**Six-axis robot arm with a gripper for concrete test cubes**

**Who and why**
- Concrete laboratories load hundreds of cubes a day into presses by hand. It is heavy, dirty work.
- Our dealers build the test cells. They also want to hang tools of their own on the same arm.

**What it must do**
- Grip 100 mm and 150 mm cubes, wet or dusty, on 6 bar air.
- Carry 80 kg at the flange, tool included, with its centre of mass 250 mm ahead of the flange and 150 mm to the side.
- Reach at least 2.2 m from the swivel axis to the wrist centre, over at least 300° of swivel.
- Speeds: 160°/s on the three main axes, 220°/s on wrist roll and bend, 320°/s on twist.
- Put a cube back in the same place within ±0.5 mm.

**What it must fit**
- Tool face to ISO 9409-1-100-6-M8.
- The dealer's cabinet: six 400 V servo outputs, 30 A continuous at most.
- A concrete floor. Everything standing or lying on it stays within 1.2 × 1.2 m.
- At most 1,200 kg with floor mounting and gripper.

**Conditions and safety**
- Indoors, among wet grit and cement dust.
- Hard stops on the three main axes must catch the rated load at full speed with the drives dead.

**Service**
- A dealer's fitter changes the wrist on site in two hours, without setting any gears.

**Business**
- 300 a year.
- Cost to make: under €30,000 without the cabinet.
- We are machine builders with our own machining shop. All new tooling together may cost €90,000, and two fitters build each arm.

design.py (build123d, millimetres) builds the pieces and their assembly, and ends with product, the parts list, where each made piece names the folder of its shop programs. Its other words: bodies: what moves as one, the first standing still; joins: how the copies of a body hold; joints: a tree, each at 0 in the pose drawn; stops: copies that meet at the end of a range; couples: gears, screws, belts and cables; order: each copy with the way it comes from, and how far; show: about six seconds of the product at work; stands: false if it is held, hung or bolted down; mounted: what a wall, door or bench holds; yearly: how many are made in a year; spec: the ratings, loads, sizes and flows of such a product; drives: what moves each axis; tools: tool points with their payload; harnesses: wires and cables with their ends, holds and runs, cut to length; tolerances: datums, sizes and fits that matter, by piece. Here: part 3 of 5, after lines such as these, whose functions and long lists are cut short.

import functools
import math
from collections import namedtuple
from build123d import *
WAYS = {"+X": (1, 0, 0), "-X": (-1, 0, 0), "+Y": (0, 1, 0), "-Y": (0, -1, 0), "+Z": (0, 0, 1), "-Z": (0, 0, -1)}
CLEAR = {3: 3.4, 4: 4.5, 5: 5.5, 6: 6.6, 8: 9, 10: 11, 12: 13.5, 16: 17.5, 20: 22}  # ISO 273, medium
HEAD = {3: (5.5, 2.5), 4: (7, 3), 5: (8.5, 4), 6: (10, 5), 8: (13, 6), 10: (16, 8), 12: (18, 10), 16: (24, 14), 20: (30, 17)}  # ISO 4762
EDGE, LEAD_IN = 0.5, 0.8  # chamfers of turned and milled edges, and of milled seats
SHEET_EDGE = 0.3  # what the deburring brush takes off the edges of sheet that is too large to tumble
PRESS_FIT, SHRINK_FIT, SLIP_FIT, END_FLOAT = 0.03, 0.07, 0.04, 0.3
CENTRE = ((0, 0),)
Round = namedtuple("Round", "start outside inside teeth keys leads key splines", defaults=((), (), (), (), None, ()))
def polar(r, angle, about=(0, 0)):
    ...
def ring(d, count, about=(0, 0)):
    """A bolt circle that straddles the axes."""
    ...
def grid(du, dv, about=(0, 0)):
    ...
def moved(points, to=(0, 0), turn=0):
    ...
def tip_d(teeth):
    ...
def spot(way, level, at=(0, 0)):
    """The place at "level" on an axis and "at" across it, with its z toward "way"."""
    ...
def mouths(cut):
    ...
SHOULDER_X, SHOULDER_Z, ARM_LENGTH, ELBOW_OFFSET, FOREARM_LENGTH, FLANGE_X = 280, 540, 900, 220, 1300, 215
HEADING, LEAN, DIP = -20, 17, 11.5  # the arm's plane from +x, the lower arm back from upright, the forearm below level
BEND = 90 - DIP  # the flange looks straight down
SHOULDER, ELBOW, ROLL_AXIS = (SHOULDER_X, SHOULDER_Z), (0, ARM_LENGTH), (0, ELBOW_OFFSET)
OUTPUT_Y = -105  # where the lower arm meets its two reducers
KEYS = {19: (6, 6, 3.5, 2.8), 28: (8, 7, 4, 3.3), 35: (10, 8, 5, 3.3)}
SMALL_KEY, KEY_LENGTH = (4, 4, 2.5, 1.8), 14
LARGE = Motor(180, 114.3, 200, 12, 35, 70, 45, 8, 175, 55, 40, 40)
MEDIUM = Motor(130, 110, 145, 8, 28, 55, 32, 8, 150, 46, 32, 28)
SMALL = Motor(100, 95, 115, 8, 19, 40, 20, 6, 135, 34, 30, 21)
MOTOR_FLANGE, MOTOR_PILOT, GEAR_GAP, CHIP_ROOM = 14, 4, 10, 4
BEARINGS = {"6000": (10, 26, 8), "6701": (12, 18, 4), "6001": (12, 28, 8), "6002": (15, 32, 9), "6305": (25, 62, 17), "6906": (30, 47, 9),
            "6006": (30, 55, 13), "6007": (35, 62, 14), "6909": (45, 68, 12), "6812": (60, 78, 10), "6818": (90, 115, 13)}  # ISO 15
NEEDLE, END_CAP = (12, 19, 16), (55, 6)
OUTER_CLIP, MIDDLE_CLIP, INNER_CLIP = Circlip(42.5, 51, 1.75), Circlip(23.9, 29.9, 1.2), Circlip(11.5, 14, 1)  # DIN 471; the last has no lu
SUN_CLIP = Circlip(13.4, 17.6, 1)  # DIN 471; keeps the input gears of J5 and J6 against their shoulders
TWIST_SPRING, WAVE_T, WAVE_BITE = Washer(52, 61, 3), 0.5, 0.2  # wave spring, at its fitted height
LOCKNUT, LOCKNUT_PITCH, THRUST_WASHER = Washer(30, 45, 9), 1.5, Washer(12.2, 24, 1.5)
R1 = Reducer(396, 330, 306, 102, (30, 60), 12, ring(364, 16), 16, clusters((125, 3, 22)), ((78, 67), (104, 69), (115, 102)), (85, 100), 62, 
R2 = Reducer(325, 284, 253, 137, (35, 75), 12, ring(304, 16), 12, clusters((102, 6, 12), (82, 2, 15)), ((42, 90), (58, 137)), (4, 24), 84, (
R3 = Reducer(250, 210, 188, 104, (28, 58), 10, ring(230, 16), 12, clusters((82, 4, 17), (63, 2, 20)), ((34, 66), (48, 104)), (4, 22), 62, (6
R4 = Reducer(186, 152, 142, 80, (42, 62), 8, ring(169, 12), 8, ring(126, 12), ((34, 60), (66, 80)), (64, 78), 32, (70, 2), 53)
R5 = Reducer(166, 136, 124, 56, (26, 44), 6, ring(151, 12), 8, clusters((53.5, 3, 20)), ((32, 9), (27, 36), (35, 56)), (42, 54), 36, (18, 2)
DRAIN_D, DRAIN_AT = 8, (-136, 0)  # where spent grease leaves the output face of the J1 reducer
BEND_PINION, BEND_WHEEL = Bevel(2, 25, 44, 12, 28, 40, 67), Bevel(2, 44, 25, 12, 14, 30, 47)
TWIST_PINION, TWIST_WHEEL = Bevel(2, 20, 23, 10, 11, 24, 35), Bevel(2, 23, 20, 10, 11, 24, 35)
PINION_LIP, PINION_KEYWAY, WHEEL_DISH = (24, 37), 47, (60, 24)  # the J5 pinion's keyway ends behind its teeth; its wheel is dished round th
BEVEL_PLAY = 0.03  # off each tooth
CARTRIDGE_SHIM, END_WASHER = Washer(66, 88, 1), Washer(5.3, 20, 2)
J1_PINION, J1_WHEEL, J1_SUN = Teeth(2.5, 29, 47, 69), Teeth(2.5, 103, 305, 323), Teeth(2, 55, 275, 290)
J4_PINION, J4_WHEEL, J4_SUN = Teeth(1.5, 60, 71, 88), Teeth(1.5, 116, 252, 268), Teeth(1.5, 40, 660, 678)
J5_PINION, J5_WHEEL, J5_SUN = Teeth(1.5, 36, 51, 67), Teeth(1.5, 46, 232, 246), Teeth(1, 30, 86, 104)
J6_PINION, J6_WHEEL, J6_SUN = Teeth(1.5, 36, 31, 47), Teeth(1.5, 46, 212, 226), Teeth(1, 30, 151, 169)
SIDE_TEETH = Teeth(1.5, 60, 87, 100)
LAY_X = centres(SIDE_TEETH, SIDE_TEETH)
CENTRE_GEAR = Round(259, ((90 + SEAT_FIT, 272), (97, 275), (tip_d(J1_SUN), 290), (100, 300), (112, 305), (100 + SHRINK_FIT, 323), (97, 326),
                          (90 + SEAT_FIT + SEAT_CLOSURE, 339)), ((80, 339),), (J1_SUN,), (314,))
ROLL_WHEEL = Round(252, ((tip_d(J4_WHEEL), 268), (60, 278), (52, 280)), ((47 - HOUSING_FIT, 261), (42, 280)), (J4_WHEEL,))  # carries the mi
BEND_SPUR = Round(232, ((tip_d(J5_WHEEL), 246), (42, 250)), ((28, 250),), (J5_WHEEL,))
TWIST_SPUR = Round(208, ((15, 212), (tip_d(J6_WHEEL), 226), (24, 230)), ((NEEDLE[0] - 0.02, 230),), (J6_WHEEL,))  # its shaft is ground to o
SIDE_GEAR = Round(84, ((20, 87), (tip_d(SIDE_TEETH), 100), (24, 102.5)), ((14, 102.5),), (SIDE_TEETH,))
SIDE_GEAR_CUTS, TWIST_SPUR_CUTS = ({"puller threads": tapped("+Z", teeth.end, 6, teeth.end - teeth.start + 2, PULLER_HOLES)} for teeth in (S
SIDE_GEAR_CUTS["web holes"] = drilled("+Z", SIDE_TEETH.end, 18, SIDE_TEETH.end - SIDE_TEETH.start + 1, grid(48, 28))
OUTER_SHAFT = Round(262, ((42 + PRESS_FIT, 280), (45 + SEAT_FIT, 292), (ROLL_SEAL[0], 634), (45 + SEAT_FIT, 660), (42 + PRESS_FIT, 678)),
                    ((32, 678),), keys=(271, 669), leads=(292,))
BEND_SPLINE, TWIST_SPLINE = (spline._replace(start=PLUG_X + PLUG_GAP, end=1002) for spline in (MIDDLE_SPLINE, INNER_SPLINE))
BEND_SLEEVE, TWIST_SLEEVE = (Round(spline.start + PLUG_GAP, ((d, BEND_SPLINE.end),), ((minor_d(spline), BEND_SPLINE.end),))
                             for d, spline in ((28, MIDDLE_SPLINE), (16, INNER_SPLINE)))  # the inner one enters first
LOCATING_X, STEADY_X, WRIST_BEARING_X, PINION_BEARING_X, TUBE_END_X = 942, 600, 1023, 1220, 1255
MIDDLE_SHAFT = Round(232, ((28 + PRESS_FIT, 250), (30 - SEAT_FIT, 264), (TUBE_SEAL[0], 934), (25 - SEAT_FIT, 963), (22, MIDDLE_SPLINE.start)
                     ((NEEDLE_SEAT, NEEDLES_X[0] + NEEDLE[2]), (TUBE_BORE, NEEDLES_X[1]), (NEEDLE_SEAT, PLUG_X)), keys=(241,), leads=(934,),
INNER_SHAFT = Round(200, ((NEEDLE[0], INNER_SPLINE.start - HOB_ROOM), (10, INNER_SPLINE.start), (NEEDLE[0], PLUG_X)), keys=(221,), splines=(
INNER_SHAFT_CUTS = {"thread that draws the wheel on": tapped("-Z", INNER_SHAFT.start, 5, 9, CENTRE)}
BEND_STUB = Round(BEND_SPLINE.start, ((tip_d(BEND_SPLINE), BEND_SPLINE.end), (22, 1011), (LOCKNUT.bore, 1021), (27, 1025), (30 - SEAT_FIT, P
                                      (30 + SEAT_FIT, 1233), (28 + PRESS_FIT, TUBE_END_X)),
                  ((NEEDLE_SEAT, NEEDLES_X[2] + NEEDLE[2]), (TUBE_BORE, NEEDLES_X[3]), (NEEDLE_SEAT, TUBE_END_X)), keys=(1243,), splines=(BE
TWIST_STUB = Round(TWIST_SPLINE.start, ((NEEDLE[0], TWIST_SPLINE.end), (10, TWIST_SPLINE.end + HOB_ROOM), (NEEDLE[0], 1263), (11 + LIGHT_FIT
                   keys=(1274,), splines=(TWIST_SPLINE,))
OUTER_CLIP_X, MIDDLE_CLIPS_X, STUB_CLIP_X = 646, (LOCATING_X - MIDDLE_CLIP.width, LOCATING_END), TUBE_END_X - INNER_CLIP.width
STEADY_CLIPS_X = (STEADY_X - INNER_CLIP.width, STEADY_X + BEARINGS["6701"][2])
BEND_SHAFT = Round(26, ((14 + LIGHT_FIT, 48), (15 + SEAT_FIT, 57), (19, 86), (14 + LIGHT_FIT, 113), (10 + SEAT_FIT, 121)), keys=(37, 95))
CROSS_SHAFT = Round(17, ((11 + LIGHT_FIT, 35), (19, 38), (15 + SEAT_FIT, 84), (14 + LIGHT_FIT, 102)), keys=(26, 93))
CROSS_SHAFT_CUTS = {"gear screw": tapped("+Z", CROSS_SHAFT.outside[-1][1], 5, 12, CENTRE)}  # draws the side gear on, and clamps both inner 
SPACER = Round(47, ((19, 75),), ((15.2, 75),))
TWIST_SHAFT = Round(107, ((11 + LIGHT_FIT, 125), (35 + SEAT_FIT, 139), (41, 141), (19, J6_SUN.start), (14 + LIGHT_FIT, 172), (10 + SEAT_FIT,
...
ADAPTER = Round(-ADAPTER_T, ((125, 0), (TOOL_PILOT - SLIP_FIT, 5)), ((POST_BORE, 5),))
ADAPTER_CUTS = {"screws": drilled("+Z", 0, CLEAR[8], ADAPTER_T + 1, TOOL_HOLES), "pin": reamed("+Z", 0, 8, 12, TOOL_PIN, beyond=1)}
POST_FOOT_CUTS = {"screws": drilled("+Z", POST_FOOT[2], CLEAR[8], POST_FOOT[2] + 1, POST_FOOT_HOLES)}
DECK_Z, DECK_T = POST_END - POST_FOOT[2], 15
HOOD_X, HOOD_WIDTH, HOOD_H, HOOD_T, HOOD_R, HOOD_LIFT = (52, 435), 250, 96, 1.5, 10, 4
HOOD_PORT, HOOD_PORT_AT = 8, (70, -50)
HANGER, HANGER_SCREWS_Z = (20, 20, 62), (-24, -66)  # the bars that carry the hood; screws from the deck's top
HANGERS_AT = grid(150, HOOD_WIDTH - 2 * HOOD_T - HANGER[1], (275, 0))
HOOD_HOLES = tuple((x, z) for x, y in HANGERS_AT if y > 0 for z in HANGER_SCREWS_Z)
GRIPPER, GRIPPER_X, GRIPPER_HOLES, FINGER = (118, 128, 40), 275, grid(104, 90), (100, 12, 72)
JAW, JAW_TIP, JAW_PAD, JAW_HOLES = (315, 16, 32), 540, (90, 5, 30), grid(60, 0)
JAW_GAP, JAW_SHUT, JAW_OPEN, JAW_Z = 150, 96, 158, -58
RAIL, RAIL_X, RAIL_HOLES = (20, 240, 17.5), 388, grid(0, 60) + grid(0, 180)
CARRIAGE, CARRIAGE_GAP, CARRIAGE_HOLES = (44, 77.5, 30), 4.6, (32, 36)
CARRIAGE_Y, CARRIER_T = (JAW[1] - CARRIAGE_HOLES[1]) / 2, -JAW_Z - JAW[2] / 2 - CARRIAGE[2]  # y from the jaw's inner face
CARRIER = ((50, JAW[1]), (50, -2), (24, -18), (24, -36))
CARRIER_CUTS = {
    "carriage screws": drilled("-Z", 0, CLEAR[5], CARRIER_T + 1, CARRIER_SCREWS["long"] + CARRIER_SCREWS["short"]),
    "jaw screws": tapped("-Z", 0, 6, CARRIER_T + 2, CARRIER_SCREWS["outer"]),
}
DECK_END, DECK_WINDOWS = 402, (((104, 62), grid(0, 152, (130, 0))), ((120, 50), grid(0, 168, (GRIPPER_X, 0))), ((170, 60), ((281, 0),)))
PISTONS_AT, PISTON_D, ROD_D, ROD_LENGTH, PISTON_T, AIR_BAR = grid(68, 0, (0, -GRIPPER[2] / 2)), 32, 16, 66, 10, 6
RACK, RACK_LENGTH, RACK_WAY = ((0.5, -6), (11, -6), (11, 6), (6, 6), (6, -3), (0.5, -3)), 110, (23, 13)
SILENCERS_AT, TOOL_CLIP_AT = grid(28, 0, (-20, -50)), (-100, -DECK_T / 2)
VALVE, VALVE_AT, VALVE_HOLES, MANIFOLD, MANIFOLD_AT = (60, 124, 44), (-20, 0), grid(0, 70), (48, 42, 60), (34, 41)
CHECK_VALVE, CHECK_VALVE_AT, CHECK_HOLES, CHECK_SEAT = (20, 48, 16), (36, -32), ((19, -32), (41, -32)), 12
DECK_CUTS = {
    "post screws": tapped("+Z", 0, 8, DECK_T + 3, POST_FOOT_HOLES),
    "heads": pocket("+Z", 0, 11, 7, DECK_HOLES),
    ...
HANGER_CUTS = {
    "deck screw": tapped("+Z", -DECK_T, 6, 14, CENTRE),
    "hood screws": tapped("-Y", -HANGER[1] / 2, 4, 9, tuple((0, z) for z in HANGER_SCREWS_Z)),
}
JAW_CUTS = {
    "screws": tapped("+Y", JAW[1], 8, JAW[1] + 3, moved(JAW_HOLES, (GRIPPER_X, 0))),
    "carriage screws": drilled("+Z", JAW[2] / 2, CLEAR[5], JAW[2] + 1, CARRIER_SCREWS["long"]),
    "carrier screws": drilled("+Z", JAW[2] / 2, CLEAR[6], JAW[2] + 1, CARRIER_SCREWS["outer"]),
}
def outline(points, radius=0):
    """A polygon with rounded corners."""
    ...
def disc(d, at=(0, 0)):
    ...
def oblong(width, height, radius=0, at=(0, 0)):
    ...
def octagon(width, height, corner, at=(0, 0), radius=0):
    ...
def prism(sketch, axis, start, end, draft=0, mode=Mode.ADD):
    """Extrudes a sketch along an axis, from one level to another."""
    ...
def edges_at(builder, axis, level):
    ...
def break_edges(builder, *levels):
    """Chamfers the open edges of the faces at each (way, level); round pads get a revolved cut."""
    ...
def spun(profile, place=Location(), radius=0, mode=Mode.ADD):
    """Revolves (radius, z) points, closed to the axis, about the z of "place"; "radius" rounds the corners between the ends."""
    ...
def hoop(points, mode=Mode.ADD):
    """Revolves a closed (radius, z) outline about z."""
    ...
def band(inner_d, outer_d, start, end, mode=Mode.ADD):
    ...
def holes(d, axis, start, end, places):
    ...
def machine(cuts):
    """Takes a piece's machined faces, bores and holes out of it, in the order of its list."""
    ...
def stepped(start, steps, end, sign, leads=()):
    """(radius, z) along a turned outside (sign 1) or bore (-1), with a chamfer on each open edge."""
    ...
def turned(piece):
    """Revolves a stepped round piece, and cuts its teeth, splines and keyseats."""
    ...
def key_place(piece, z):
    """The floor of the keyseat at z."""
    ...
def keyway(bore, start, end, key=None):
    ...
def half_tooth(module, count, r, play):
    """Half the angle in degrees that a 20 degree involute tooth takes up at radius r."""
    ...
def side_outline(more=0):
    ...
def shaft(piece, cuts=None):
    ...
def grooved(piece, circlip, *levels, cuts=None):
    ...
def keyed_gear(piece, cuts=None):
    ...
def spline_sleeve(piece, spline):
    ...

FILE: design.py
def make_j4_wheel():
    return keyed_gear(ROLL_WHEEL)


def make_j5_wheel():
    return keyed_gear(BEND_SPUR)


def make_j6_wheel():
    return keyed_gear(TWIST_SPUR, TWIST_SPUR_CUTS)


def make_side_gear():
    return keyed_gear(SIDE_GEAR, SIDE_GEAR_CUTS)


def make_outer_shaft():
    return grooved(OUTER_SHAFT, OUTER_CLIP, OUTER_CLIP_X)


def make_middle_shaft():
    return grooved(MIDDLE_SHAFT, MIDDLE_CLIP, *MIDDLE_CLIPS_X)


def make_bearing_spacer():
    return shaft(SPACER)


def make_stop_post():
    return shaft(STOP_POST)


def make_inner_shaft():
    return grooved(INNER_SHAFT, INNER_CLIP, *STEADY_CLIPS_X, cuts=INNER_SHAFT_CUTS)


def make_j5_pinion_shaft():
    return shaft(BEND_STUB)


def make_j6_pinion_shaft():
    return grooved(TWIST_STUB, INNER_CLIP, STUB_CLIP_X)


def make_j5_spline_sleeve():
    return spline_sleeve(BEND_SLEEVE, BEND_SPLINE)


def make_j6_spline_sleeve():
    return spline_sleeve(TWIST_SLEEVE, TWIST_SPLINE)


def make_j5_input_shaft():
    return grooved(BEND_SHAFT, SUN_CLIP, J5_SUN.end)


def make_cross_shaft():
    return shaft(CROSS_SHAFT, CROSS_SHAFT_CUTS)


def make_j6_input_shaft():
    return grooved(TWIST_SHAFT, SUN_CLIP, J6_SUN.end)


def make_bearing_cartridge():
    return grooved(CARTRIDGE, CARTRIDGE_GLAND, CARTRIDGE_GLAND_Z, cuts=CARTRIDGE_CUTS)


def make_round_cover():
    return shaft(ROUND_COVER, ROUND_COVER_CUTS)


def make_tool_flange():
    return shaft(TOOL_FLANGE, FLANGE_CUTS | FLANGE_JIG_CUTS)


def make_tool_adapter():
    return shaft(ADAPTER, ADAPTER_CUTS)


# ---------------------------------------------------------------- Plates, sheet and bars


def bent(line, thickness, radii):
    """The section of a sheet that is bent square at each corner of its middle line; radii are the inner ones."""
    points = [Vector(p) for p in line]
    left = [Vector(-(b - a).Y, (b - a).X).normalized() * (thickness / 2) for a, b in zip(points, points[1:])]
    shifts = [left[0], *(a + b for a, b in zip(left, left[1:])), left[-1]]
    with BuildSketch(mode=Mode.PRIVATE) as section:
        add(outline([p - s for p, s in zip(points, shifts)] + [p + s for p, s in zip(points, shifts)][::-1]))
        for k, radius in enumerate(radii, 1):
            inward = shifts[k] * math.copysign(1, left[k - 1].cross(left[k]).Z)
            for corner, r in ((points[k] + inward, radius), (points[k] - inward, radius + thickness)):
                fillet(section.vertices().sort_by_distance(corner)[0], r)
    return section.sketch


def brush_edges(builder, thickness):
    """Breaks both edges of a sheet's cut outline."""
    cut = [face for face in builder.faces() if any(math.isclose(edge.length, thickness, abs_tol=0.01) for edge in face.edges())]
    chamfer([edge for face in cut for edge in face.edges() if not math.isclose(edge.length, thickness, abs_tol=0.01)], SHEET_EDGE)


def make_floor_plate():
    with BuildPart() as plate:
        prism(oblong(*PLATE[:2], 6), "Z", SEAT_DEPTH - PLATE[2], SEAT_DEPTH)
        machine(PLATE_CUTS)
        break_edges(plate, *PLATE_EDGES)
    return plate.part


def make_packer():
    with BuildPart() as packer:
        prism(oblong(*PACKER[:2], 3), "Z", 0, PACKER[2])
        holes(CLEAR[20] + 4, "Z", 0, PACKER[2], CENTRE)
    return packer.part

def make_connector_guard():
    x, low, top = (GUARD_WIDTH - GUARD_T) / 2, GUARD_T / 2, GUARD_H - GUARD_T / 2
    toe = GUARD_WIDTH / 2 + GUARD_FOOT
    with BuildPart() as guard:
        prism(bent(((-toe, low), (-x, low), (-x, top), (x, top), (x, low), (toe, low)), GUARD_T, (GUARD_T, GUARD_R, GUARD_R, GUARD_T)), "Y", *GUARD_Y)
        prism(oblong(2 * toe + 2, 2 * GUARD_STEP[1]), "Y", GUARD_STEP[0], GUARD_Y[1], mode=Mode.SUBTRACT)
        prism(oblong(GUARD_NOTCH[0], 20, at=(0, GUARD_H)), "Y", GUARD_NOTCH[1], GUARD_Y[1], mode=Mode.SUBTRACT)
        brush_edges(guard, GUARD_T)
        holes(CLEAR[8], "Z", 0, GUARD_T, GUARD_ANCHORS)
    return guard.part


def guard_front_outline():
    with BuildSketch(mode=Mode.PRIVATE) as blank:
        Rectangle(GUARD_WIDTH - 2 * GUARD_T, GUARD_H - GUARD_T, align=(Align.CENTER, Align.MIN))
        Rectangle(*GUARD_DOOR, align=(Align.CENTER, Align.MIN), mode=Mode.SUBTRACT)
        fillet(blank.vertices().filter_by_position(Axis.Y, 1, GUARD_H), GUARD_R)
    return blank.sketch


def make_guard_front():
    with BuildPart() as front:
        extrude(guard_front_outline(), GUARD_T)
        brush_edges(front, GUARD_T)
    return front.part


def make_stop_plate():
    with BuildPart() as plate:
        with BuildSketch() as blank:
            add(oblong(STOP_WIDTH, 150, at=(0, BOX_FACE + 77)))
            Circle(BOX_SWEEP + 4, mode=Mode.SUBTRACT)
            fillet(blank.vertices(), 8)
        extrude(amount=STOP_T)
        holes(POST_D + 0.3, "Z", 0, STOP_T, J1_BUFFER)
        machine(STOP_CUTS)
    return plate.part


def make_connector_plate():
    inner, outer = BOX_FACE, PANEL_FACE
    with BuildPart() as plate:
        prism(oblong(*PANEL[:2], 5, (0, PANEL_Z)), "Y", inner, outer)
        holes(CLEAR[6], "Y", inner, outer, PANEL_HOLES)
        for window, at in (*((socket.window, at) for socket, at in SOCKETS_AT), (HATCH, HATCH_AT)):
            prism(oblong(*window, 3, at), "Y", inner, outer, mode=Mode.SUBTRACT)
        machine(PANEL_CUTS)
    return plate.part


def make_service_cover():
    inner, outer = PANEL_FACE, PANEL_FACE - PANEL[2]
    with BuildPart() as cover:
        prism(oblong(*HATCH_COVER, 5, HATCH_AT), "Y", inner, outer)
        holes(CLEAR[4], "Y", inner, outer, HATCH_HOLES)
        machine(HATCH_CUTS)
    return cover.part


def make_harness_shelf():
    y, z = BOX_FACE + SHELF_T / 2, SHELF_Z + SHELF_T / 2
    with BuildPart() as shelf:
        prism(bent(((y, SHELF_Z + SHELF_LEG), (y, z), (BOX_FACE + SHELF_LENGTH, z)), SHELF_T, (SHELF_T,)), "X", -SHELF_WIDTH / 2, SHELF_WIDTH / 2)
        prism(oblong(SHELF_NOTCH[0], 2 * SHELF_NOTCH[1], 6, (0, BOX_FACE)), "Z", SHELF_Z, SHELF_Z + SHELF_LEG, mode=Mode.SUBTRACT)
        holes(CLEAR[6], "Y", BOX_FACE, BOX_FACE + SHELF_T, SHELF_HOLES)
        machine(SHELF_CUTS)
    return shelf.part


def make_cartridge_shim():
    with BuildPart() as shim:
        add(make_washer(CARTRIDGE_SHIM))
        holes(CLEAR[5], "Z", 0, CARTRIDGE_SHIM.height, CARTRIDGE_HOLES)
    return shim.part


def make_trunk_mast():
    x, y = (TRUNK_CLAMP.height + MAST_T) / 2, J2_MOTOR_Y + MAST_T / 2
    width, low = MAST_FOOT
    with BuildPart() as mast:
        prism(bent(((x, MAST_TIP), (x, y), (MAST_ROOT, y)), MAST_T, (MAST_T,)), "Z", MAST_Z - MAST_WIDTH / 2, MAST_Z + MAST_WIDTH / 2)
        prism(oblong(width, MAST_Z - low, at=(MAST_ROOT - width / 2, (MAST_Z + low) / 2)), "Y", J2_MOTOR_Y, J2_MOTOR_Y + MAST_T)
        holes(CLEAR[8], "Y", J2_MOTOR_Y, J2_MOTOR_Y + MAST_T, MAST_HOLES)
        machine(MAST_CUTS)
    return mast.part


def make_hose_bracket():
    tip = BRACKET_REACH + HOSE_CLAMP.length / 2
    with BuildPart() as bracket:
        prism(oblong(tip + BRACKET_TAIL, CLAMP_WIDTH, 5, ((tip - BRACKET_TAIL) / 2, 0)), "Z", 0, BRACKET_T)
        holes(CLEAR[6], "Z", 0, BRACKET_T, grid(0, BRACKET_SPAN))
        machine(BRACKET_CUTS)
    return bracket.part


def make_side_cover():
    with BuildPart() as cover:
        prism(side_outline(), "Z", 0, SIDE_COVER_T)
        prism(side_crown(), "Z", SIDE_COVER_T, SIDE_COVER_CROWN)
        chamfer(edges_at(cover, "Z", SIDE_COVER_CROWN), SIDE_BEVEL)
        machine(SIDE_COVER_CUTS)
    return cover.part


def side_crown():
    return octagon(*SIDE_CROWN, (LAY_X / 2, 0), 16)


def make_junction_board():
    with BuildPart() as board:
        prism(oblong(*BOARD[:2]), "Z", 0, BOARD[2])
        holes(3.2, "Z", 0, BOARD[2], BOARD_HOLES)
    return board.part


def make_tool_post():
    with BuildPart() as post:
        with BuildSketch(Plane.XY.offset(POST_END)):
            RectangleRounded(POST, POST, 2 * POST_WALL)
            RectangleRounded(POST - 2 * POST_WALL, POST - 2 * POST_WALL, POST_WALL, mode=Mode.SUBTRACT)
        extrude(amount=-ADAPTER_T - POST_END)
    return post.part


def make_post_foot():
    with BuildPart() as foot:
        prism(oblong(*POST_FOOT[:2], 4), "Z", 0, POST_FOOT[2])
        holes(POST_BORE, "Z", 0, POST_FOOT[2], CENTRE)
        machine(POST_FOOT_CUTS)
    return foot.part


def deck_outline():
    tail, wide = POST_FOOT[1] / 2, HOOD_WIDTH / 2 - 4
    side = ((-POST_FOOT[0] / 2, tail), (HOOD_X[0], tail), (HOOD_X[0], wide), (DECK_END, wide))
    with BuildSketch(mode=Mode.PRIVATE) as sketch:
        add(outline([(x, -y) for x, y in side] + list(side[::-1]), 6))
        add([oblong(*size, 12, at) for size, places in DECK_WINDOWS for at in places], mode=Mode.SUBTRACT)
        Circle(POST_BORE / 2, mode=Mode.SUBTRACT)
    return sketch.sketch


def make_gripper_deck():
    with BuildPart() as deck:
        prism(deck_outline(), "Z", -DECK_T, 0)
        brush_edges(deck, DECK_T)
        machine(DECK_CUTS)
    return deck.part


def make_gripper_hood():
    y, top, low = (HOOD_WIDTH - HOOD_T) / 2, HOOD_LIFT + HOOD_T / 2, HOOD_LIFT + HOOD_T - HOOD_H
    with BuildPart() as hood:
        prism(bent(((-y, low), (-y, top), (y, top), (y, low)), HOOD_T, (HOOD_R, HOOD_R)), "X", *HOOD_X)
        brush_edges(hood, HOOD_T)
        holes(CLEAR[4], "Y", -HOOD_WIDTH, HOOD_WIDTH, HOOD_HOLES)
        holes(HOOD_PORT, "Y", -HOOD_WIDTH, HOOD_WIDTH, (HOOD_PORT_AT,))
    return hood.part


def make_hood_post():
    with BuildPart() as post:
        prism(oblong(*HANGER[:2]), "Z", -DECK_T - HANGER[2], -DECK_T)
        machine(HANGER_CUTS)
    return post.part


def make_jaw():
    with BuildPart() as jaw:
        prism(oblong(*JAW[1:], at=(JAW[1] / 2, 0)), "X", JAW_TIP - JAW[0], JAW_TIP)
        machine(JAW_CUTS)
    return jaw.part


def make_jaw_carrier():
    with BuildPart() as carrier:
        prism(outline([(RAIL_X + side * x, y) for side in (1, -1) for x, y in CARRIER[::side]], 4), "Z", 0, CARRIER_T)
        machine(CARRIER_CUTS)
    return carrier.part


def make_jaw_pad():
    with BuildPart() as pad:
        prism(oblong(JAW_PAD[0], JAW_PAD[2], 3), "Z", 0, JAW_PAD[1])
    return pad.part


# ---------------------------------------------------------------- Bought parts


def hexagon(across_flats):
    return outline([polar(across_flats / math.sqrt(3), 60 * k) for k in range(6)])


@functools.cache
def make_cap_screw(m, length):
    head, key = HEAD[m]
    tip = min(0.6, 0.12 * m)
    with BuildPart() as screw:
        spun(((m / 2 - tip, -length), (m / 2, tip - length), (m / 2, 0), (head / 2, 0), (head / 2, 0.9 * m), (head / 2 - 0.09 * m, m)))
        prism(hexagon(key), "Z", 0.45 * m, m, mode=Mode.SUBTRACT)
    return screw.part


def make_dowel(d, length):
    with BuildPart() as dowel:
        spun(((0.4 * d, 0), (d / 2, 0.1 * d), (d / 2, length - 0.1 * d), (0.4 * d, length)))
    return dowel.part


def make_diamond_pin(d, length, shank):
    """A dowel whose head is relieved, and locates along y only."""
    with BuildPart() as pin:
        add(make_dowel(d, length))
        prism(disc(d + PRESS_FIT), "Z", 0.1 * d, shank)
        with BuildSketch(Plane.XY.offset(shank)):
            Circle(d)
            add(outline(((0.35 * d, 0), (0, 0.7 * d), (-0.35 * d, 0), (0, -0.7 * d))), mode=Mode.SUBTRACT)
        extrude(amount=length, mode=Mode.SUBTRACT)
    return pin.part


def make_circlip(size):
    with BuildPart() as circlip:
        band(size.groove, size.outside, 0, size.width)
        prism(oblong(size.outside, 3, at=(size.outside / 2, 0)), "Z", 0, size.width, mode=Mode.SUBTRACT)
    return circlip.part


def make_washer(size):
    with BuildPart() as washer:
        band(size.bore, size.outside, 0, size.height)
    return washer.part


def make_locknut():
    """Its narrow face, at z = 0, bears on an inner ring."""
    bore, outside, height = LOCKNUT
    with BuildPart() as nut:
        hoop(((bore / 2, 0), (outside / 2 - 4.5, 0), (outside / 2, 2), (outside / 2, height), (bore / 2, height)))
        with PolarLocations(outside / 2, 4):
            Box(4, 5, 2 * height, mode=Mode.SUBTRACT)
    return nut.part


def make_wave_spring(size):
    """A ring with four waves, whose crests press on both sides."""
    step, middle = (size.bore + size.outside) / 8, (size.height - WAVE_T) / 2
    with BuildPart() as spring:
        with BuildSketch(Plane.XZ):
            with BuildLine():
                for z in (middle, middle + WAVE_T):
                    for k in range(-2, 3):
                        SagittaArc(((k - 0.5) * step, z), ((k + 0.5) * step, z), (-1) ** k * (middle + WAVE_BITE))
                for x in (-2.5 * step, 2.5 * step):
                    Line((x, middle), (x, middle + WAVE_T))
            make_face()
        extrude(amount=size.outside, both=True)
        band(size.bore, size.outside, -size.height, 2 * size.height, Mode.INTERSECT)
    return spring.part


def make_key():
    with BuildPart() as key:
        with BuildSketch():
            SlotOverall(KEY_LENGTH, SMALL_KEY[0])
        extrude(amount=SMALL_KEY[1])
    return key.part


def make_grease_plug():
    with BuildPart() as plug:
        spun(((PLUG_M / 2 - EDGE, -PLUG_LENGTH), (PLUG_M / 2, EDGE - PLUG_LENGTH), (PLUG_M / 2, 0)))
        prism(hexagon(5), "Z", -4, 0, mode=Mode.SUBTRACT)
    return plug.part


def make_grease_nipple():
    with BuildPart() as nipple:
        spun(((PLUG_M / 2, -NIPPLE_LENGTH), (PLUG_M / 2, 4), (2.4, 6), (2.4, 8), (3.25, 10), (2, 12.5)))
        prism(hexagon(11), "Z", 0, 4)
    return nipple.part


def make_standoff():
    with BuildPart() as standoff:
        prism(hexagon(5.5), "Z", 0, STANDOFF_H)
        prism(disc(3), "Z", -PANEL[2], 0)
        holes(3, "Z", STANDOFF_H - 7, STANDOFF_H, CENTRE)
    return standoff.part


@functools.cache
def make_bearing(number, side):
    """One ring of a ball bearing. The outer one carries the balls and shields."""
    bore, outside, width = BEARINGS[number]
    split = (bore + 0.32 * (outside - bore)) / 2
    near, far, edge = (split, bore / 2, 0.3) if side == "inner" else (split + 0.3, outside / 2, -0.3)
    with BuildPart() as bearing:
        hoop(((near, 0), (far + edge, 0), (far, 0.3), (far, width - 0.3), (far + edge, width), (near, width)))
        with Locations((0, 0, width / 2)):
            ball = 0.14 * (outside - bore)
            Torus((bore + outside) / 4, ball + 0.02 * (side == "inner"), mode=Mode.SUBTRACT if side == "inner" else Mode.ADD)
    return bearing.part


def make_needle_bearing():
    with BuildPart() as bearing:
        band(NEEDLE[0] + SLIP_FIT, NEEDLE[1], 0, NEEDLE[2])
    return bearing.part


def make_lip_seal(size):
    r, outer, width = size[0] / 2, size[1] / 2, size[2]
    with BuildPart() as seal:
        hoop(((r + 1, 0), (outer, 0), (outer, width), (outer - 2, width), (outer - 2, 2), (r + 2.5, 2), (r + 2.5, width - 1), (r, width - 1), (r, width - 3)))
    return seal.part


def make_end_cap():
    with BuildPart() as cap:
        prism(disc(END_CAP[0]), "Z", -END_CAP[1], 0)
        holes(END_CAP[0] - 4, "Z", -END_CAP[1], -2, CENTRE)
    return cap.part


def ring_bore(reducer):
    return round(reducer.spigot - 1.6 * reducer.ring[1], 1)


def make_o_ring(reducer):
    cord = reducer.ring[1]
    with BuildPart() as o_ring:
        Torus((ring_bore(reducer) + cord) / 2, cord / 2)
    return o_ring.part


def make_face_ring(size):
    with BuildPart() as o_ring:
        Torus(sum(size) / 2, size[1] / 2)
    return o_ring.part


def main_race(reducer, play):
    """The shoulder between the reducer's two angular-contact bearings: inner and outer diameter, start and end."""
    return 0.97 * reducer.carrier - 2 * play, reducer.carrier + 2, 0.35 * reducer.length - play, 0.7 * reducer.length + play


def make_reducer_case(reducer):
    level, cord = reducer.ring
    with BuildPart() as case:
        spun(stepped(8, ((reducer.spigot - SLIP_FIT, reducer.flange[0]), (reducer.d, reducer.flange[1]), (reducer.spigot - SLIP_FIT, reducer.length)), reducer.length, 1))
        holes(reducer.carrier + SLIP_FIT, "Z", 0, reducer.length, CENTRE)
        band(*main_race(reducer, 0))
        band(ring_bore(reducer), reducer.spigot, level - 0.7 * cord, level + 0.7 * cord, Mode.SUBTRACT)
        holes(CLEAR[reducer.case_m], "Z", *reducer.flange, reducer.case_holes)
    return case.part


def make_reducer_carrier(reducer, sun, through=False, drain=None):
    """The output member, with its three crank gears round the way of the input gear."""
    start, end = reducer.cranks
    floor, mouth = (end, 0) if end < reducer.length / 2 else (start, reducer.length)
    cranks = ring(tip_d(sun) + 1 + reducer.crank_d, 3)
    with BuildPart() as carrier:
        turned(Round(0, ((reducer.carrier - SLIP_FIT, reducer.length),), reducer.bore))
        band(*main_race(reducer, SLIP_FIT / 2), Mode.SUBTRACT)
        for at in cranks:
            holes(reducer.crank_d + 4, "Z", floor, mouth, (at,))
        for at in cranks:
            prism(disc(reducer.crank_d, at), "Z", start, end)
        if through:
            holes(CLEAR[reducer.out_m], "Z", 0, reducer.length, reducer.out_holes)
        else:
            holes(reducer.out_m, "Z", 0, 2 * reducer.out_m, reducer.out_holes)
        if drain:
            holes(DRAIN_D, "Z", 0, reducer.length, (drain,))
    return carrier.part


def motor_section(motor, less=0):
    return octagon(motor.frame - less, motor.frame - less, 0.3 * (motor.frame - less), radius=6)


def rotor_profile(motor, play):
    journal, core = motor.shaft / 2 + 1 + play, 0.28 * motor.frame + 10 * play
    front, back = -MOTOR_FLANGE - 10 + play, 14 - motor.body - play
    return ((journal, MOTOR_PILOT + 1), (journal, front), (core, front), (core, back), (journal, back), (journal, -motor.body - motor.brake - 8 - 20 * play))


def motor_sockets(motor):
    """The mouths of the power and the encoder socket. Those of the wrist motors are angled and look forward."""
    side = motor.frame / 2
    if motor is SMALL:
        return spot("+Z", 22 - motor.body, (side + 14, 18)), spot("+Z", -motor.body - motor.brake - 2, (side + 12, -4))
    return spot("+X", side + 20, (0, 24 - motor.body)), spot("+X", side + 4, (0, -motor.body - motor.brake - motor.encoder / 2))


def motor_socket(motor, mouth, d):
    """Adds a round socket on its foot."""
    x, y, z = mouth.position
    spun(((d / 2, 0), (d / 2, -22)), mouth)
    if motor is SMALL:
        prism(oblong(d - 4, 16, 3, (y, z - 13)), "X", motor.frame / 2 - 25, x)
    else:
        prism(oblong(d + 6, d + 6, 4, (y, z)), "X", x - 22, x - 12)


@functools.cache
def make_motor_stator(motor):
    with BuildPart() as stator:
        prism(oblong(motor.frame, motor.frame, 0.08 * motor.frame), "Z", -MOTOR_FLANGE, 0)
        prism(motor_section(motor), "Z", -motor.body, -MOTOR_FLANGE)
        spun(((motor.pilot / 2 - SLIP_FIT / 2, 0), (motor.pilot / 2 - SLIP_FIT / 2, MOTOR_PILOT - EDGE), (motor.pilot / 2 - EDGE, MOTOR_PILOT)))
        motor_socket(motor, motor_sockets(motor)[0], motor.socket)
        spun(rotor_profile(motor, 0.05), mode=Mode.SUBTRACT)
        holes(CLEAR[motor.m], "Z", -MOTOR_FLANGE, 0, ring(motor.circle, 4))
    return stator.part


@functools.cache
def make_motor_rotor(motor):
    width, height, depth, _ = KEYS[motor.shaft]
    with BuildPart() as rotor:
        r = motor.shaft / 2 - 0.01
        spun(((r - 1, motor.shaft_length), (r, motor.shaft_length - 1), (r, MOTOR_PILOT + 1), *rotor_profile(motor, 0)))
        with BuildSketch(Plane(spot("+X", motor.shaft / 2 - depth, (0, motor.shaft_length - 4 - motor.key / 2)))):
            SlotOverall(motor.key, width - SLIP_FIT)
        extrude(amount=height)
        holes(motor.tap, "Z", motor.shaft_length - 3 * motor.tap, motor.shaft_length, CENTRE)
    return rotor.part


@functools.cache
def make_motor_brake(motor):
    with BuildPart() as brake:
        prism(motor_section(motor, 2), "Z", -motor.body - motor.brake, -motor.body)
        band(0.45 * motor.frame, 0.75 * motor.frame, -motor.body - motor.brake / 2, -motor.body, Mode.SUBTRACT)
        spun(rotor_profile(motor, 0.05), mode=Mode.SUBTRACT)
    return brake.part


@functools.cache
def make_motor_encoder(motor):
    start = -motor.body - motor.brake
    with BuildPart() as encoder:
        prism(motor_section(motor, 18), "Z", start - motor.encoder, start)
        fillet(edges_at(encoder, "Z", start - motor.encoder), 4)
        motor_socket(motor, motor_sockets(motor)[1], 16)
        holes(0.45 * motor.frame, "Z", start - motor.encoder + 8, start, CENTRE)
    return encoder.part


@functools.cache
def toothed_cone(bevel):
    """A bevel gear, not yet bored, whose pitch cone has its apex at the origin."""
    m, r, heel = bevel.module, bevel.module * bevel.count / 2, bevel.module * bevel.mate / 2
    cone = math.hypot(r, heel)
    sin, cos, toe = r / cone, heel / cone, 1 - bevel.width / cone
    foot = max(-0.9 * m, r / cos * (math.cos(math.radians(20)) - 1))

    def flank(height, side, scale):
        out, half = polar(r / cos + height, half_tooth(m, bevel.count / cos, r / cos + height, BEVEL_PLAY), (-r / cos, 0))
        return Vector(r + out * cos, side * half, heel - out * sin) * scale

    with BuildPart(mode=Mode.PRIVATE) as tooth:
        ends = []
        for scale in (toe + 0.01, 0.99):
            a, b = ([flank(h, side, scale) for h in (-1.6 * m, foot, 0, 0.9 * m)] for side in (1, -1))
            lines = [Edge.make_line(*pair) for pair in (a[:2], b[:2], (a[0], b[0]), (a[3], b[3]))]
            ends.append(Face(Wire([Edge.make_three_point_arc(*a[1:]), Edge.make_three_point_arc(*b[1:]), *lines])))
        loft(ends, ruled=True)
    root_r, root_z = r - 1.25 * m * cos, heel + 1.25 * m * sin
    rim_r, rim_z = root_r - 1.5 * m * cos, root_z + 1.5 * m * sin
    with BuildPart() as gear:
        spun(((root_r * toe, root_z * toe), (root_r, root_z), (rim_r, rim_z), (bevel.hub / 2, rim_z + 3), (bevel.hub / 2, bevel.back - 2), (bevel.bore / 2 + 3, bevel.back)))
        with PolarLocations(0, bevel.count):
            add(tooth.part)
    return gear.part


def make_bevel_gear(bevel):
    with BuildPart() as gear:
        add(toothed_cone(bevel))
        holes(bevel.bore, "Z", 0, bevel.back, CENTRE)
        keyway(bevel.bore, 0, bevel.back)
    return gear.part


def make_j5_bevel_pinion():
    with BuildPart() as gear:
        add(toothed_cone(BEND_PINION))
        holes(PINION_LIP[0], "Z", 0, PINION_LIP[1], CENTRE)
        holes(BEND_PINION.bore, "Z", PINION_LIP[1], BEND_PINION.back, CENTRE)
        keyway(BEND_PINION.bore, PINION_KEYWAY, BEND_PINION.back)
    return gear.part


def make_j5_bevel_wheel():
    with BuildPart() as gear:
        add(make_bevel_gear(BEND_WHEEL))
        holes(WHEEL_DISH[0], "Z", 0, WHEEL_DISH[1], CENTRE)
    return gear.part


@functools.cache
def make_clamp_half(clamp):
    """The bundle runs along x."""
    with BuildPart() as half:
        prism(oblong(CLAMP_WIDTH, clamp.length, 5), "Z", 0, clamp.height / 2)
        holes(clamp.bore, "X", -CLAMP_WIDTH, CLAMP_WIDTH, CENTRE)
        for way in ("+X", "-X") if clamp.flare else ():
            r, throat, mouth = clamp.bore / 2, CLAMP_WIDTH / 2 - clamp.flare, CLAMP_WIDTH / 2
            with BuildSketch(Plane((0, 0, 0), WAYS[way], WAYS["+Z"])):
                with BuildLine():
                    bell = TangentArc((throat, r), (mouth, r + 0.3 * clamp.flare), tangent=(1, 0))
                    Polyline(bell @ 1, (mouth, 0), (throat, 0), bell @ 0)
                make_face()
            revolve(axis=Axis.X, mode=Mode.SUBTRACT)
        holes(CLEAR[6], "Z", 0, clamp.height, grid(0, clamp.span))
        holes(11, "Z", clamp.height / 2 - CLAMP_SINK, clamp.height, grid(0, clamp.span))
    return half.part


def make_buffer():
    with BuildPart() as buffer:
        spun(((BUFFER.outside / 2, 0), (BUFFER.outside / 2, BUFFER.height), (1, BUFFER.height)), radius=3)
        holes(BUFFER.bore, "Z", 0, BUFFER.height, CENTRE)
    return buffer.part


def make_stop_block(size):
    with BuildPart() as block:
        prism(oblong(size.length, size.width, 5), "Z", 0, size.height)
        fillet(edges_at(block, "Z", size.height), 3)
        holes(CLEAR[6], "Z", 0, BLOCK_FLOOR, size.holes)
        holes(HEAD[6][0] + 1, "Z", BLOCK_FLOOR, size.height, size.holes)
    return block.part


def make_tie_saddle():
    with BuildPart() as saddle:
        prism(oblong(*SADDLE[:2], 3), "Z", 0, SADDLE[2])
        prism(oblong(*SADDLE_SLOT, at=(0, SADDLE[2] - 2)), "Y", -SADDLE[1], SADDLE[1], mode=Mode.SUBTRACT)
        holes(CLEAR[5], "Z", 0, SADDLE_FLOOR, CENTRE)
        holes(HEAD[5][0] + 1, "Z", SADDLE_FLOOR, SADDLE[2], CENTRE)
    return saddle.part


def make_bulkhead_socket(size):
    width, length = size.window
    with BuildPart() as socket:
        prism(oblong(*size.flange, 5), "Z", 0, 4)
        prism(oblong(width + 7, length + 8, 5), "Z", 4, SOCKET_H)
        prism(oblong(width, length, 3), "Z", 10, SOCKET_H, mode=Mode.SUBTRACT)
        prism(oblong(width - 2, length - 2, 3), "Z", -SOCKET_BACK, 0)
        holes(CLEAR[4], "Z", 0, 4, grid(*size.holes))
    return socket.part


def make_battery_pack():
    with BuildPart() as pack:
        prism(oblong(*BATTERY[:2], 4), "Z", 0, BATTERY[2])
        prism(oblong(12, BATTERY_SPAN + 10, 4), "Z", 0, 3)
        holes(CLEAR[4], "Z", 0, 3, grid(0, BATTERY_SPAN))
    return pack.part


def make_user_box():
    with BuildPart() as box:
        prism(oblong(*USER_BOX[:2], 8), "Z", 0, USER_BOX[2])
        fillet(edges_at(box, "Z", USER_BOX[2]), 4)
        holes(CLEAR[5], "Z", 0, USER_BOX[2], grid(USER_BOX_SPAN, 0))
    return box.part


def make_socket_cap():
    with BuildPart() as cap:
        spun(((11, 0), (11, 16), (1, 16)), radius=3)
    return cap.part


def finger_y(gap):
    return gap / 2 + JAW_PAD[1] + JAW[1]


def make_gripper_body():
    with BuildPart() as body:
        prism(oblong(*GRIPPER[:2], 4), "Z", -GRIPPER[2], 0)
        for side in (1, -1):
            holes(PISTON_D, "Y", side * (finger_y(JAW_SHUT) - ROD_LENGTH), side * (finger_y(JAW_OPEN) - ROD_LENGTH + PISTON_T), PISTONS_AT)
            holes(ROD_D, "Y", side * (finger_y(JAW_SHUT) - ROD_LENGTH), side * GRIPPER[1], PISTONS_AT)
        prism(oblong(*RACK_WAY, at=(0, -GRIPPER[2] / 2)), "Y", -GRIPPER[1], GRIPPER[1], mode=Mode.SUBTRACT)
        holes(6, "Z", -10, 0, GRIPPER_HOLES)
        holes(4, "X", -GRIPPER[0] / 2, 9 - GRIPPER[0] / 2, CHECK_HOLES)
    return body.part


def make_gripper_finger():
    with BuildPart() as finger:
        prism(oblong(FINGER[0] + 6, FINGER[2], 4, (0, -2 - FINGER[2] / 2)), "Y", 0, FINGER[1])
        for at in PISTONS_AT:
            rod, piston = (ROD_D - SLIP_FIT) / 2, (PISTON_D - SLIP_FIT) / 2
            spun(((rod, 0), (rod, ROD_LENGTH - PISTON_T), (piston, ROD_LENGTH - PISTON_T), (piston, ROD_LENGTH)), spot("-Y", 0, at))
        prism(outline(moved(RACK, (0, -GRIPPER[2] / 2))), "Y", 0, -RACK_LENGTH)
        holes(CLEAR[8], "Y", 0, FINGER[1], moved(JAW_HOLES, (0, JAW_Z)))
    return finger.part


def rail_section(play=0):
    """As (x, z), hanging from z = 0; the balls run in its waist."""
    half, height = RAIL[0] / 2 + play, RAIL[2] + play
    side = ((half, 0), (half, -5), (half - 3, -8), (half - 3, -10), (half, -13), (half, -height))
    return outline([*side, *((-x, z) for x, z in side[::-1])])


def make_jaw_rail():
    with BuildPart() as rail:
        prism(rail_section(), "Y", -RAIL[1] / 2, RAIL[1] / 2)
        holes(6, "Z", -10, 0, RAIL_HOLES)
    return rail.part


def make_jaw_carriage():
    width, length, height = CARRIAGE
    with BuildPart() as carriage:
        prism(oblong(width, height - CARRIAGE_GAP, 1, (0, -(height + CARRIAGE_GAP) / 2)), "Y", -length / 2, length / 2)
        prism(rail_section(SLIP_FIT / 2), "Y", -length, length, mode=Mode.SUBTRACT)
        holes(5, "Z", -height, 7 - height, grid(*CARRIAGE_HOLES))
    return carriage.part


def make_valve():
    with BuildPart() as valve:
        prism(oblong(*VALVE[:2], 3, VALVE_AT), "Z", -VALVE[2], 0)
        prism(oblong(MANIFOLD[0] + 8, MANIFOLD[1], 3, (MANIFOLD_AT[0] - 4, MANIFOLD_AT[1])), "Z", -MANIFOLD[2], 0)
        holes(CLEAR[5], "Z", -VALVE[2], 0, moved(VALVE_HOLES, VALVE_AT))
        holes(10, "Z", -VALVE[2], 9 - VALVE[2], SILENCERS_AT)
    return valve.part


def make_check_valve():
    """Stands on the gripper's rear face; its vent screw is underneath, below the closing port."""
    depth, width, height = CHECK_VALVE
    face, low = -GRIPPER[0] / 2, CHECK_VALVE_AT[1] - height / 2
    with BuildPart() as valve:
        prism(oblong(width, height, 1, CHECK_VALVE_AT), "X", face - depth, face)
        prism(disc(8, (face - depth / 2, 30)), "Z", low - 2, low + 1)
        holes(CLEAR[4], "X", face - depth, face, CHECK_HOLES)
        holes(HEAD[4][0] + 1, "X", face - depth, face - CHECK_SEAT, CHECK_HOLES)
    return valve.part


def make_silencer():
    with BuildPart() as silencer:
        spun(((5, -7), (5, 0), (7, 0), (7, 5), (5, 24)))
        prism(hexagon(15), "Z", 0, 5)
    return silencer.part


# ---------------------------------------------------------------- Where the pieces stand

BASE = Pos(0, 0, PACKER[2] + PLATE[2] - SEAT_DEPTH)
TURRET = BASE * Rot(0, 0, HEADING)
ARM = TURRET * Pos(SHOULDER_X, 0, SHOULDER_Z) * Rot(0, -LEAN, 0)
UPPER = ARM * Pos(0, 0, ARM_LENGTH) * Rot(0, LEAN + DIP, 0)
ROLL = UPPER * spot("+X", 0, ROLL_AXIS)
WRIST = UPPER * Pos(FOREARM_LENGTH, 0, ELBOW_OFFSET)
FORK = WRIST * Rot(0, BEND, 0)
FLANGE = FORK * spot("+X", 0) * Rot(0, 0, HEADING)
TOOL = FLANGE * spot("-Z", FLANGE_X)
DECK = TOOL * Pos(0, 0, DECK_Z)
UNDER_DECK = DECK * Pos(0, 0, -DECK_T)
HAND = UNDER_DECK * Pos(GRIPPER_X, 0, 0)


def up(z):
    return Pos(0, 0, z)


def turn(angle):
    return Rot(0, 0, angle)


def in_mesh(gear, mate, bearing, mate_turn=0):
    """How far a gear is turned to mesh with its mate, from whose axis it lies at the angle "bearing"."""
    return bearing + 180 + (180 + (bearing - mate_turn) * mate.count) / gear.count


def on(frame, cut, lift=0):
    """The places of a machined feature, lifted off its face."""
    return [frame * mouth * up(lift) for mouth in mouths(cut)]


def behind(frame, cut, depth):
    """The places where a through hole comes out again."""
    return [place * Rot(180, 0, 0) for place in on(frame, cut, -depth)]


def ports(frame, cuts):
    return [place for name, cut in cuts.items() if cut.kind == "tap" and "grease" in name for place in on(frame, cut)]


def case_screws(place, reducer):
    return [place * spot("-Z", reducer.flange[0], at) for at in reducer.case_holes]


def clamp_screws(clamp, *places):
    return [place * Pos(*at, clamp.height / 2 - CLAMP_SINK) for place in places for at in grid(0, clamp.span)]


CASES = {1: TURRET * up(J1_OUTPUT_Z), 2: TURRET * spot("+Y", OUTPUT_Y, SHOULDER), 3: UPPER * spot("+Y", OUTPUT_Y),
         4: UPPER * spot("-X", J4_OUTPUT_X, ROLL_AXIS), 5: FORK * spot("+Y", J5_OUTPUT_Y), 6: FORK * spot("-X", J6_OUTPUT_X)}
MOTORS = {1: TURRET * spot("-Z", J1_MOTOR_Z, J1_MOTOR) * turn(-90 - J1_MOTOR_ANGLE), 2: TURRET * spot("-Y", J2_MOTOR_Y, SHOULDER) * turn(180),
          3: UPPER * spot("-Y", J3_MOTOR_Y) * turn(J3_MOTOR_CLOCK), **{n: UPPER * spot("+X", CASE_REAR, at) * turn(0 if n == 5 else -90) for n, at in enumerate(WRIST_MOTORS, 4)}}
MOTOR_TYPES = {1: MEDIUM, 2: LARGE, 3: MEDIUM, 4: SMALL, 5: SMALL, 6: SMALL}

ROTORS = {**MOTORS, 1: MOTORS[1] * turn(180 / J1_PINION.count - 90), 4: MOTORS[4] * turn(90 + in_mesh(J4_PINION, J4_WHEEL, 0)),
          5: MOTORS[5] * turn(in_mesh(J5_PINION, J5_WHEEL, SIDE_MOTOR_ANGLE)), 6: MOTORS[6] * turn(90 + in_mesh(J6_PINION, J6_WHEEL, -SIDE_MOTOR_ANGLE))}
LAY_TURN = in_mesh(SIDE_TEETH, SIDE_TEETH, 0, BEND)
SIDES = [FORK * spot("-Y", 0, at) for at in SIDE_AXES]
CROSS, LAY = SIDES[0] * turn(BEND), SIDES[1] * turn(LAY_TURN)
BEND_AXIS = WRIST * spot("+Y", 0)
BEND_INPUT = BEND_AXIS * turn(-90 / BEND_WHEEL.count)
TWIST_INPUT = FORK * spot("+X", 0) * turn(90 - (LAY_TURN * TWIST_PINION.count + 180) / TWIST_WHEEL.count)
ROUND_LID, SIDE_LID = FORK * spot("+Y", 0), FORK * spot("-Y", SIDE_Y[0])
BOARD_PLACE, BATTERY_PLACE = BASE * spot("+Y", PANEL_FACE + STANDOFF_H, BOARD_AT), BASE * spot("+Y", PANEL_FACE, BATTERY_AT)
USER_PLACE = UPPER * spot("+X", FORE_FLANGE, USER_BOX_AT)
SOCKETS = [BASE * spot("-Y", PANEL_FACE, at) for _, at in SOCKETS_AT]
FOOT_PINS, CASE_PINS = on(BASE, PLATE_CUTS["foot dowels"], -20), on(UPPER, ELBOW_CUTS["forearm dowels"], -12)
HANGERS = [DECK * Pos(x, y) * turn(180 * (y > 0)) for x, y in HANGERS_AT]
JAWS = [UNDER_DECK * up(JAW_Z) * Rot(flip, 0, 0) * Pos(0, JAW_GAP / 2 + JAW_PAD[1], 0) for flip in (0, 180)]
CARRIERS = [UNDER_DECK * Pos(RAIL_X, 0, JAW_Z + JAW[2] / 2) * turn(angle) * Pos(-RAIL_X, JAW_GAP / 2 + JAW_PAD[1]) for angle in (0, 180)]
STOP_POST_PLACE = BASE * Pos(*J1_BUFFER[0], BOX_TOP)
BLOCKS = {"J2 rear stop": (REAR_BLOCK, TURRET * BLOCK_SEATS["rear"]), "J2 front stop": (FRONT_BLOCK, TURRET * BLOCK_SEATS["front"]),
          "J3 stop": (ELBOW_BLOCK, UPPER * BLOCK_SEATS["elbow"]), "Stop pad": (STOP_PAD, UPPER * BLOCK_SEATS["pad"])}
DIAMOND_PINS = [CASE_PINS[1] * turn(90), *on(TOOL, ADAPTER_CUTS["pin"], -12), *on(ROLL, EXTENSION_CUTS["wrist pin"], -12)]
PORTS = {  # by link
    "base": ports(BASE, BASE_JIG_CUTS), "turret": ports(TURRET, TURRET_CUTS), "lower arm": ports(ARM, ARM_CUTS),
    "upper arm": ports(UPPER, ELBOW_CUTS | FOREARM_JIG_CUTS) + behind(UPPER, FOREARM_CUTS["grease ports"], FORE_FLANGE - CASE_FRONT),
    "forearm": ports(WRIST, WRIST_JIG_CUTS) + ports(ROLL, EXTENSION_CUTS), "tool": ports(FLANGE, FLANGE_JIG_CUTS),
    "wrist": ports(ROUND_LID, ROUND_COVER_CUTS) + ports(SIDE_LID, SIDE_COVER_CUTS) + ports(FORK, FORK_JIG_CUTS),
}
PLUGS = [(link, place) for link, places in PORTS.items() for place in places]
SHAFT_KEYS = [place * key_place(piece, z) for place, piece in (
    *((ROLL, piece) for piece in (OUTER_SHAFT, MIDDLE_SHAFT, BEND_STUB, INNER_SHAFT, TWIST_STUB)), (BEND_INPUT, BEND_SHAFT),
    (CROSS, CROSS_SHAFT), (LAY, CROSS_SHAFT), (TWIST_INPUT, TWIST_SHAFT), (TURRET * turn(J1_MOTOR_ANGLE), CENTRE_GEAR)) for z in piece.keys]

# Clamps and guides: the bundle runs along their x.
SHELF_HOLD = BASE * Pos(0, SHELF_CLAMP_Y, SHELF_Z + SHELF_T + TRUNK_CLAMP.height / 2) * turn(90)
RISER_GUIDE = TURRET * spot("+Y", 0, (0, RISER_Z)) * turn(-90)
MAST_HOLD = TURRET * spot("-X", 0, (0, MAST_Z))
REAR_HOLD = TURRET * Pos(*REAR_CLAMP, LEDGE_Z + TRUNK_CLAMP.height / 2) * turn(REAR_ANGLE)
LEDGE_HOLD = TURRET * Pos(*LEDGE_CLAMP, LEDGE_Z + ARM_CLAMP.height / 2) * turn(LEDGE_ANGLE)
LOW_HOLD, HIGH_HOLD = (ARM * spot("-Y", CLAMP_PAD_Y - ARM_CLAMP.height / 2, at) * turn(90) for at in BUNDLE_CLAMPS_AT)
CASE_HOLD = UPPER * spot("-Y", CASE_CLAMP_Y - ARM_CLAMP.height / 2, CASE_CLAMP) * turn(CASE_CLAMP_ANGLE)
FLOOR_HOLD = BASE * Pos(*FLOOR_CLAMP, SEAT_DEPTH + HOSE_CLAMP.height / 2) * turn(FLOOR_ANGLE)
TRUNK_HOLDS, ARM_HOLDS = (SHELF_HOLD, REAR_HOLD, MAST_HOLD), (LEDGE_HOLD, LOW_HOLD, HIGH_HOLD, CASE_HOLD)
SADDLES = [UPPER * place for place in SADDLES_AT.values()]
BRACKETS = [ARM * spot("-Y", CLAMP_PAD_Y, ARM_GUIDE_AT), UPPER * spot("-Y", CLIP_Y, CLIP_AT) * turn(-90),
            FORK * spot("-Y", WRIST_CLIP_Y, WRIST_CLIP_AT), DECK * spot("-X", HOOD_X[0], TOOL_CLIP_AT) * turn(180)]
HOLDERS = [bracket * Pos(BRACKET_REACH, 0, BRACKET_T + HOSE_CLAMP.height / 2) * turn(90) for bracket in BRACKETS]
GUIDES, HOSE_HOLDS = HOLDERS[:2], [FLOOR_HOLD, *HOLDERS[2:]]

CARTRIDGE_BEARINGS_Z = (CROSS_SHAFT.outside[1][1], CARTRIDGE.inside[1][1])
OPEN_BEARINGS = ("J5 wheel bearing", "J6 pinion bearing", "J6 wheel bearing", "J6 tail bearing")  # grease passes through these; the others are sealed
C3_BEARINGS = ("Cross shaft bearing", "Lay shaft bearing")  # both their rings are pressed against steel, which takes up a normal clearance
BEARING_SEATS = {
    "Centre gear bearing": ("6818", [TURRET * up(z) for z in (CENTRE_GEAR.start, GEAR_ROOM_TOP)]),
    "Outer shaft bearing": ("6909", [ROLL * up(OUTER_SHAFT.outside[k][1]) for k in (0, 2)]),
    "Middle shaft rear bearing": ("6906", [ROLL * up(ROLL_WHEEL.start)]),
    "Middle shaft bearing": ("6305", [ROLL * up(LOCATING_X)]),
    "Pinion shaft bearing": ("6006", [ROLL * up(WRIST_BEARING_X)]),
    "Pinion bearing": ("6006", [ROLL * up(PINION_BEARING_X)]),
    "Inner shaft bearing": ("6001", [ROLL * up(INNER_SHAFT.start)]),
    "Steady bearing": ("6701", [ROLL * up(STEADY_X)]),
    "J6 pinion bearing": ("6001", [ROLL * up(TUBE_END_X)]),
    "J5 wheel bearing": ("6002", [BEND_INPUT * up(J5_OUTPUT_Y)]),
    "J5 tail bearing": ("6000", [BEND_INPUT * up(ROUND_COVER.start)]),
    "Cheek bearing": ("6812", [BEND_AXIS * up(CHEEK_BEARING_Y[0])]),
    "Cross shaft bearing": ("6002", [CROSS * up(z) for z in CARTRIDGE_BEARINGS_Z]),
    "Lay shaft bearing": ("6002", [LAY * up(z) for z in CARTRIDGE_BEARINGS_Z]),
    "J6 wheel bearing": ("6007", [TWIST_INPUT * up(TWIST_SHAFT.outside[0][1])]),
    "J6 tail bearing": ("6000", [TWIST_INPUT * up(TWIST_SHAFT.outside[-2][1])]),
}

SCREWS = {  # thread, length, places
    "Foot screw": (20, 60, on(BASE, BASE_CUTS["foot spot faces"], -2)),
    "J1 carrier screw": (16, 55, on(BASE, BASE_CUTS["carrier screws"])),
    "Guard tube screw": (6, 16, on(BASE, TUBE_CUTS["screws"])),
    "Stop plate screw": (16, 45, on(BASE, BASE_CUTS["stop screws"], STOP_T)),
    "Connector plate screw": (6, 16, on(BASE, BASE_CUTS["panel screws"], PANEL[2])),
    "Service cover screw": (4, 12, behind(BASE, PANEL_CUTS["cover screws"], 2 * PANEL[2])),
    "Socket screw": (4, 10, behind(BASE, PANEL_CUTS["socket screws"], PANEL[2] + 4)),
    "Battery screw": (4, 8, on(BASE, HATCH_CUTS["battery screws"], 3)),
    "Board screw": (3, 6, on(BASE, HATCH_CUTS["standoffs"], STANDOFF_H + BOARD[2])),
    "Shelf screw": (6, 12, on(BASE, PANEL_CUTS["shelf screws"], SHELF_T)),
    "Earth screw": (5, 8, on(BASE, PANEL_CUTS["earth screws"], 2) + on(BASE, BASE_JIG_CUTS["earth screw"], 2) + on(ARM, ARM_CUTS["earth screw"], 1)),
    "J1 case screw": (12, 50, case_screws(CASES[1], R1)),
    "J1 motor screw": (8, 30, on(TURRET, TURRET_CUTS["J1 motor screws"], MOTOR_FLANGE)),
    "J2 case screw": (12, 60, case_screws(CASES[2], R2)),
    "J2 motor screw": (12, 35, on(TURRET, TURRET_CUTS["J2 motor screws"], MOTOR_FLANGE)),
    "J2 carrier screw": (12, 100, on(ARM, ARM_CUTS["J2 screws"])),
    "J3 carrier screw": (12, 100, on(ARM, ARM_CUTS["J3 screws"])),
    "J3 case screw": (10, 50, case_screws(CASES[3], R3)),
    "J3 motor screw": (8, 30, on(UPPER, ELBOW_CUTS["J3 motor screws"], MOTOR_FLANGE)),
    "Wrist motor screw": (8, 25, on(UPPER, ELBOW_CUTS["motor screws"], MOTOR_FLANGE)),
    "Forearm screw": (10, 40, on(UPPER, ELBOW_CUTS["forearm screws"], FORE_FLANGE - CASE_FRONT)),
    "User box screw": (5, 40, [USER_PLACE * Pos(*at, USER_BOX[2]) for at in grid(USER_BOX_SPAN, 0)]),
    "J4 case screw": (8, 35, case_screws(CASES[4], R4)),
    "J4 carrier screw": (8, 35, behind(ROLL, EXTENSION_CUTS["carrier screws"], 20)),
    "Wrist joint screw": (8, 40, behind(ROLL, EXTENSION_CUTS["wrist screws"], 26)),
    "J5 carrier screw": (8, 70, on(WRIST, WRIST_CUTS["J5 screws"], R5.length)),
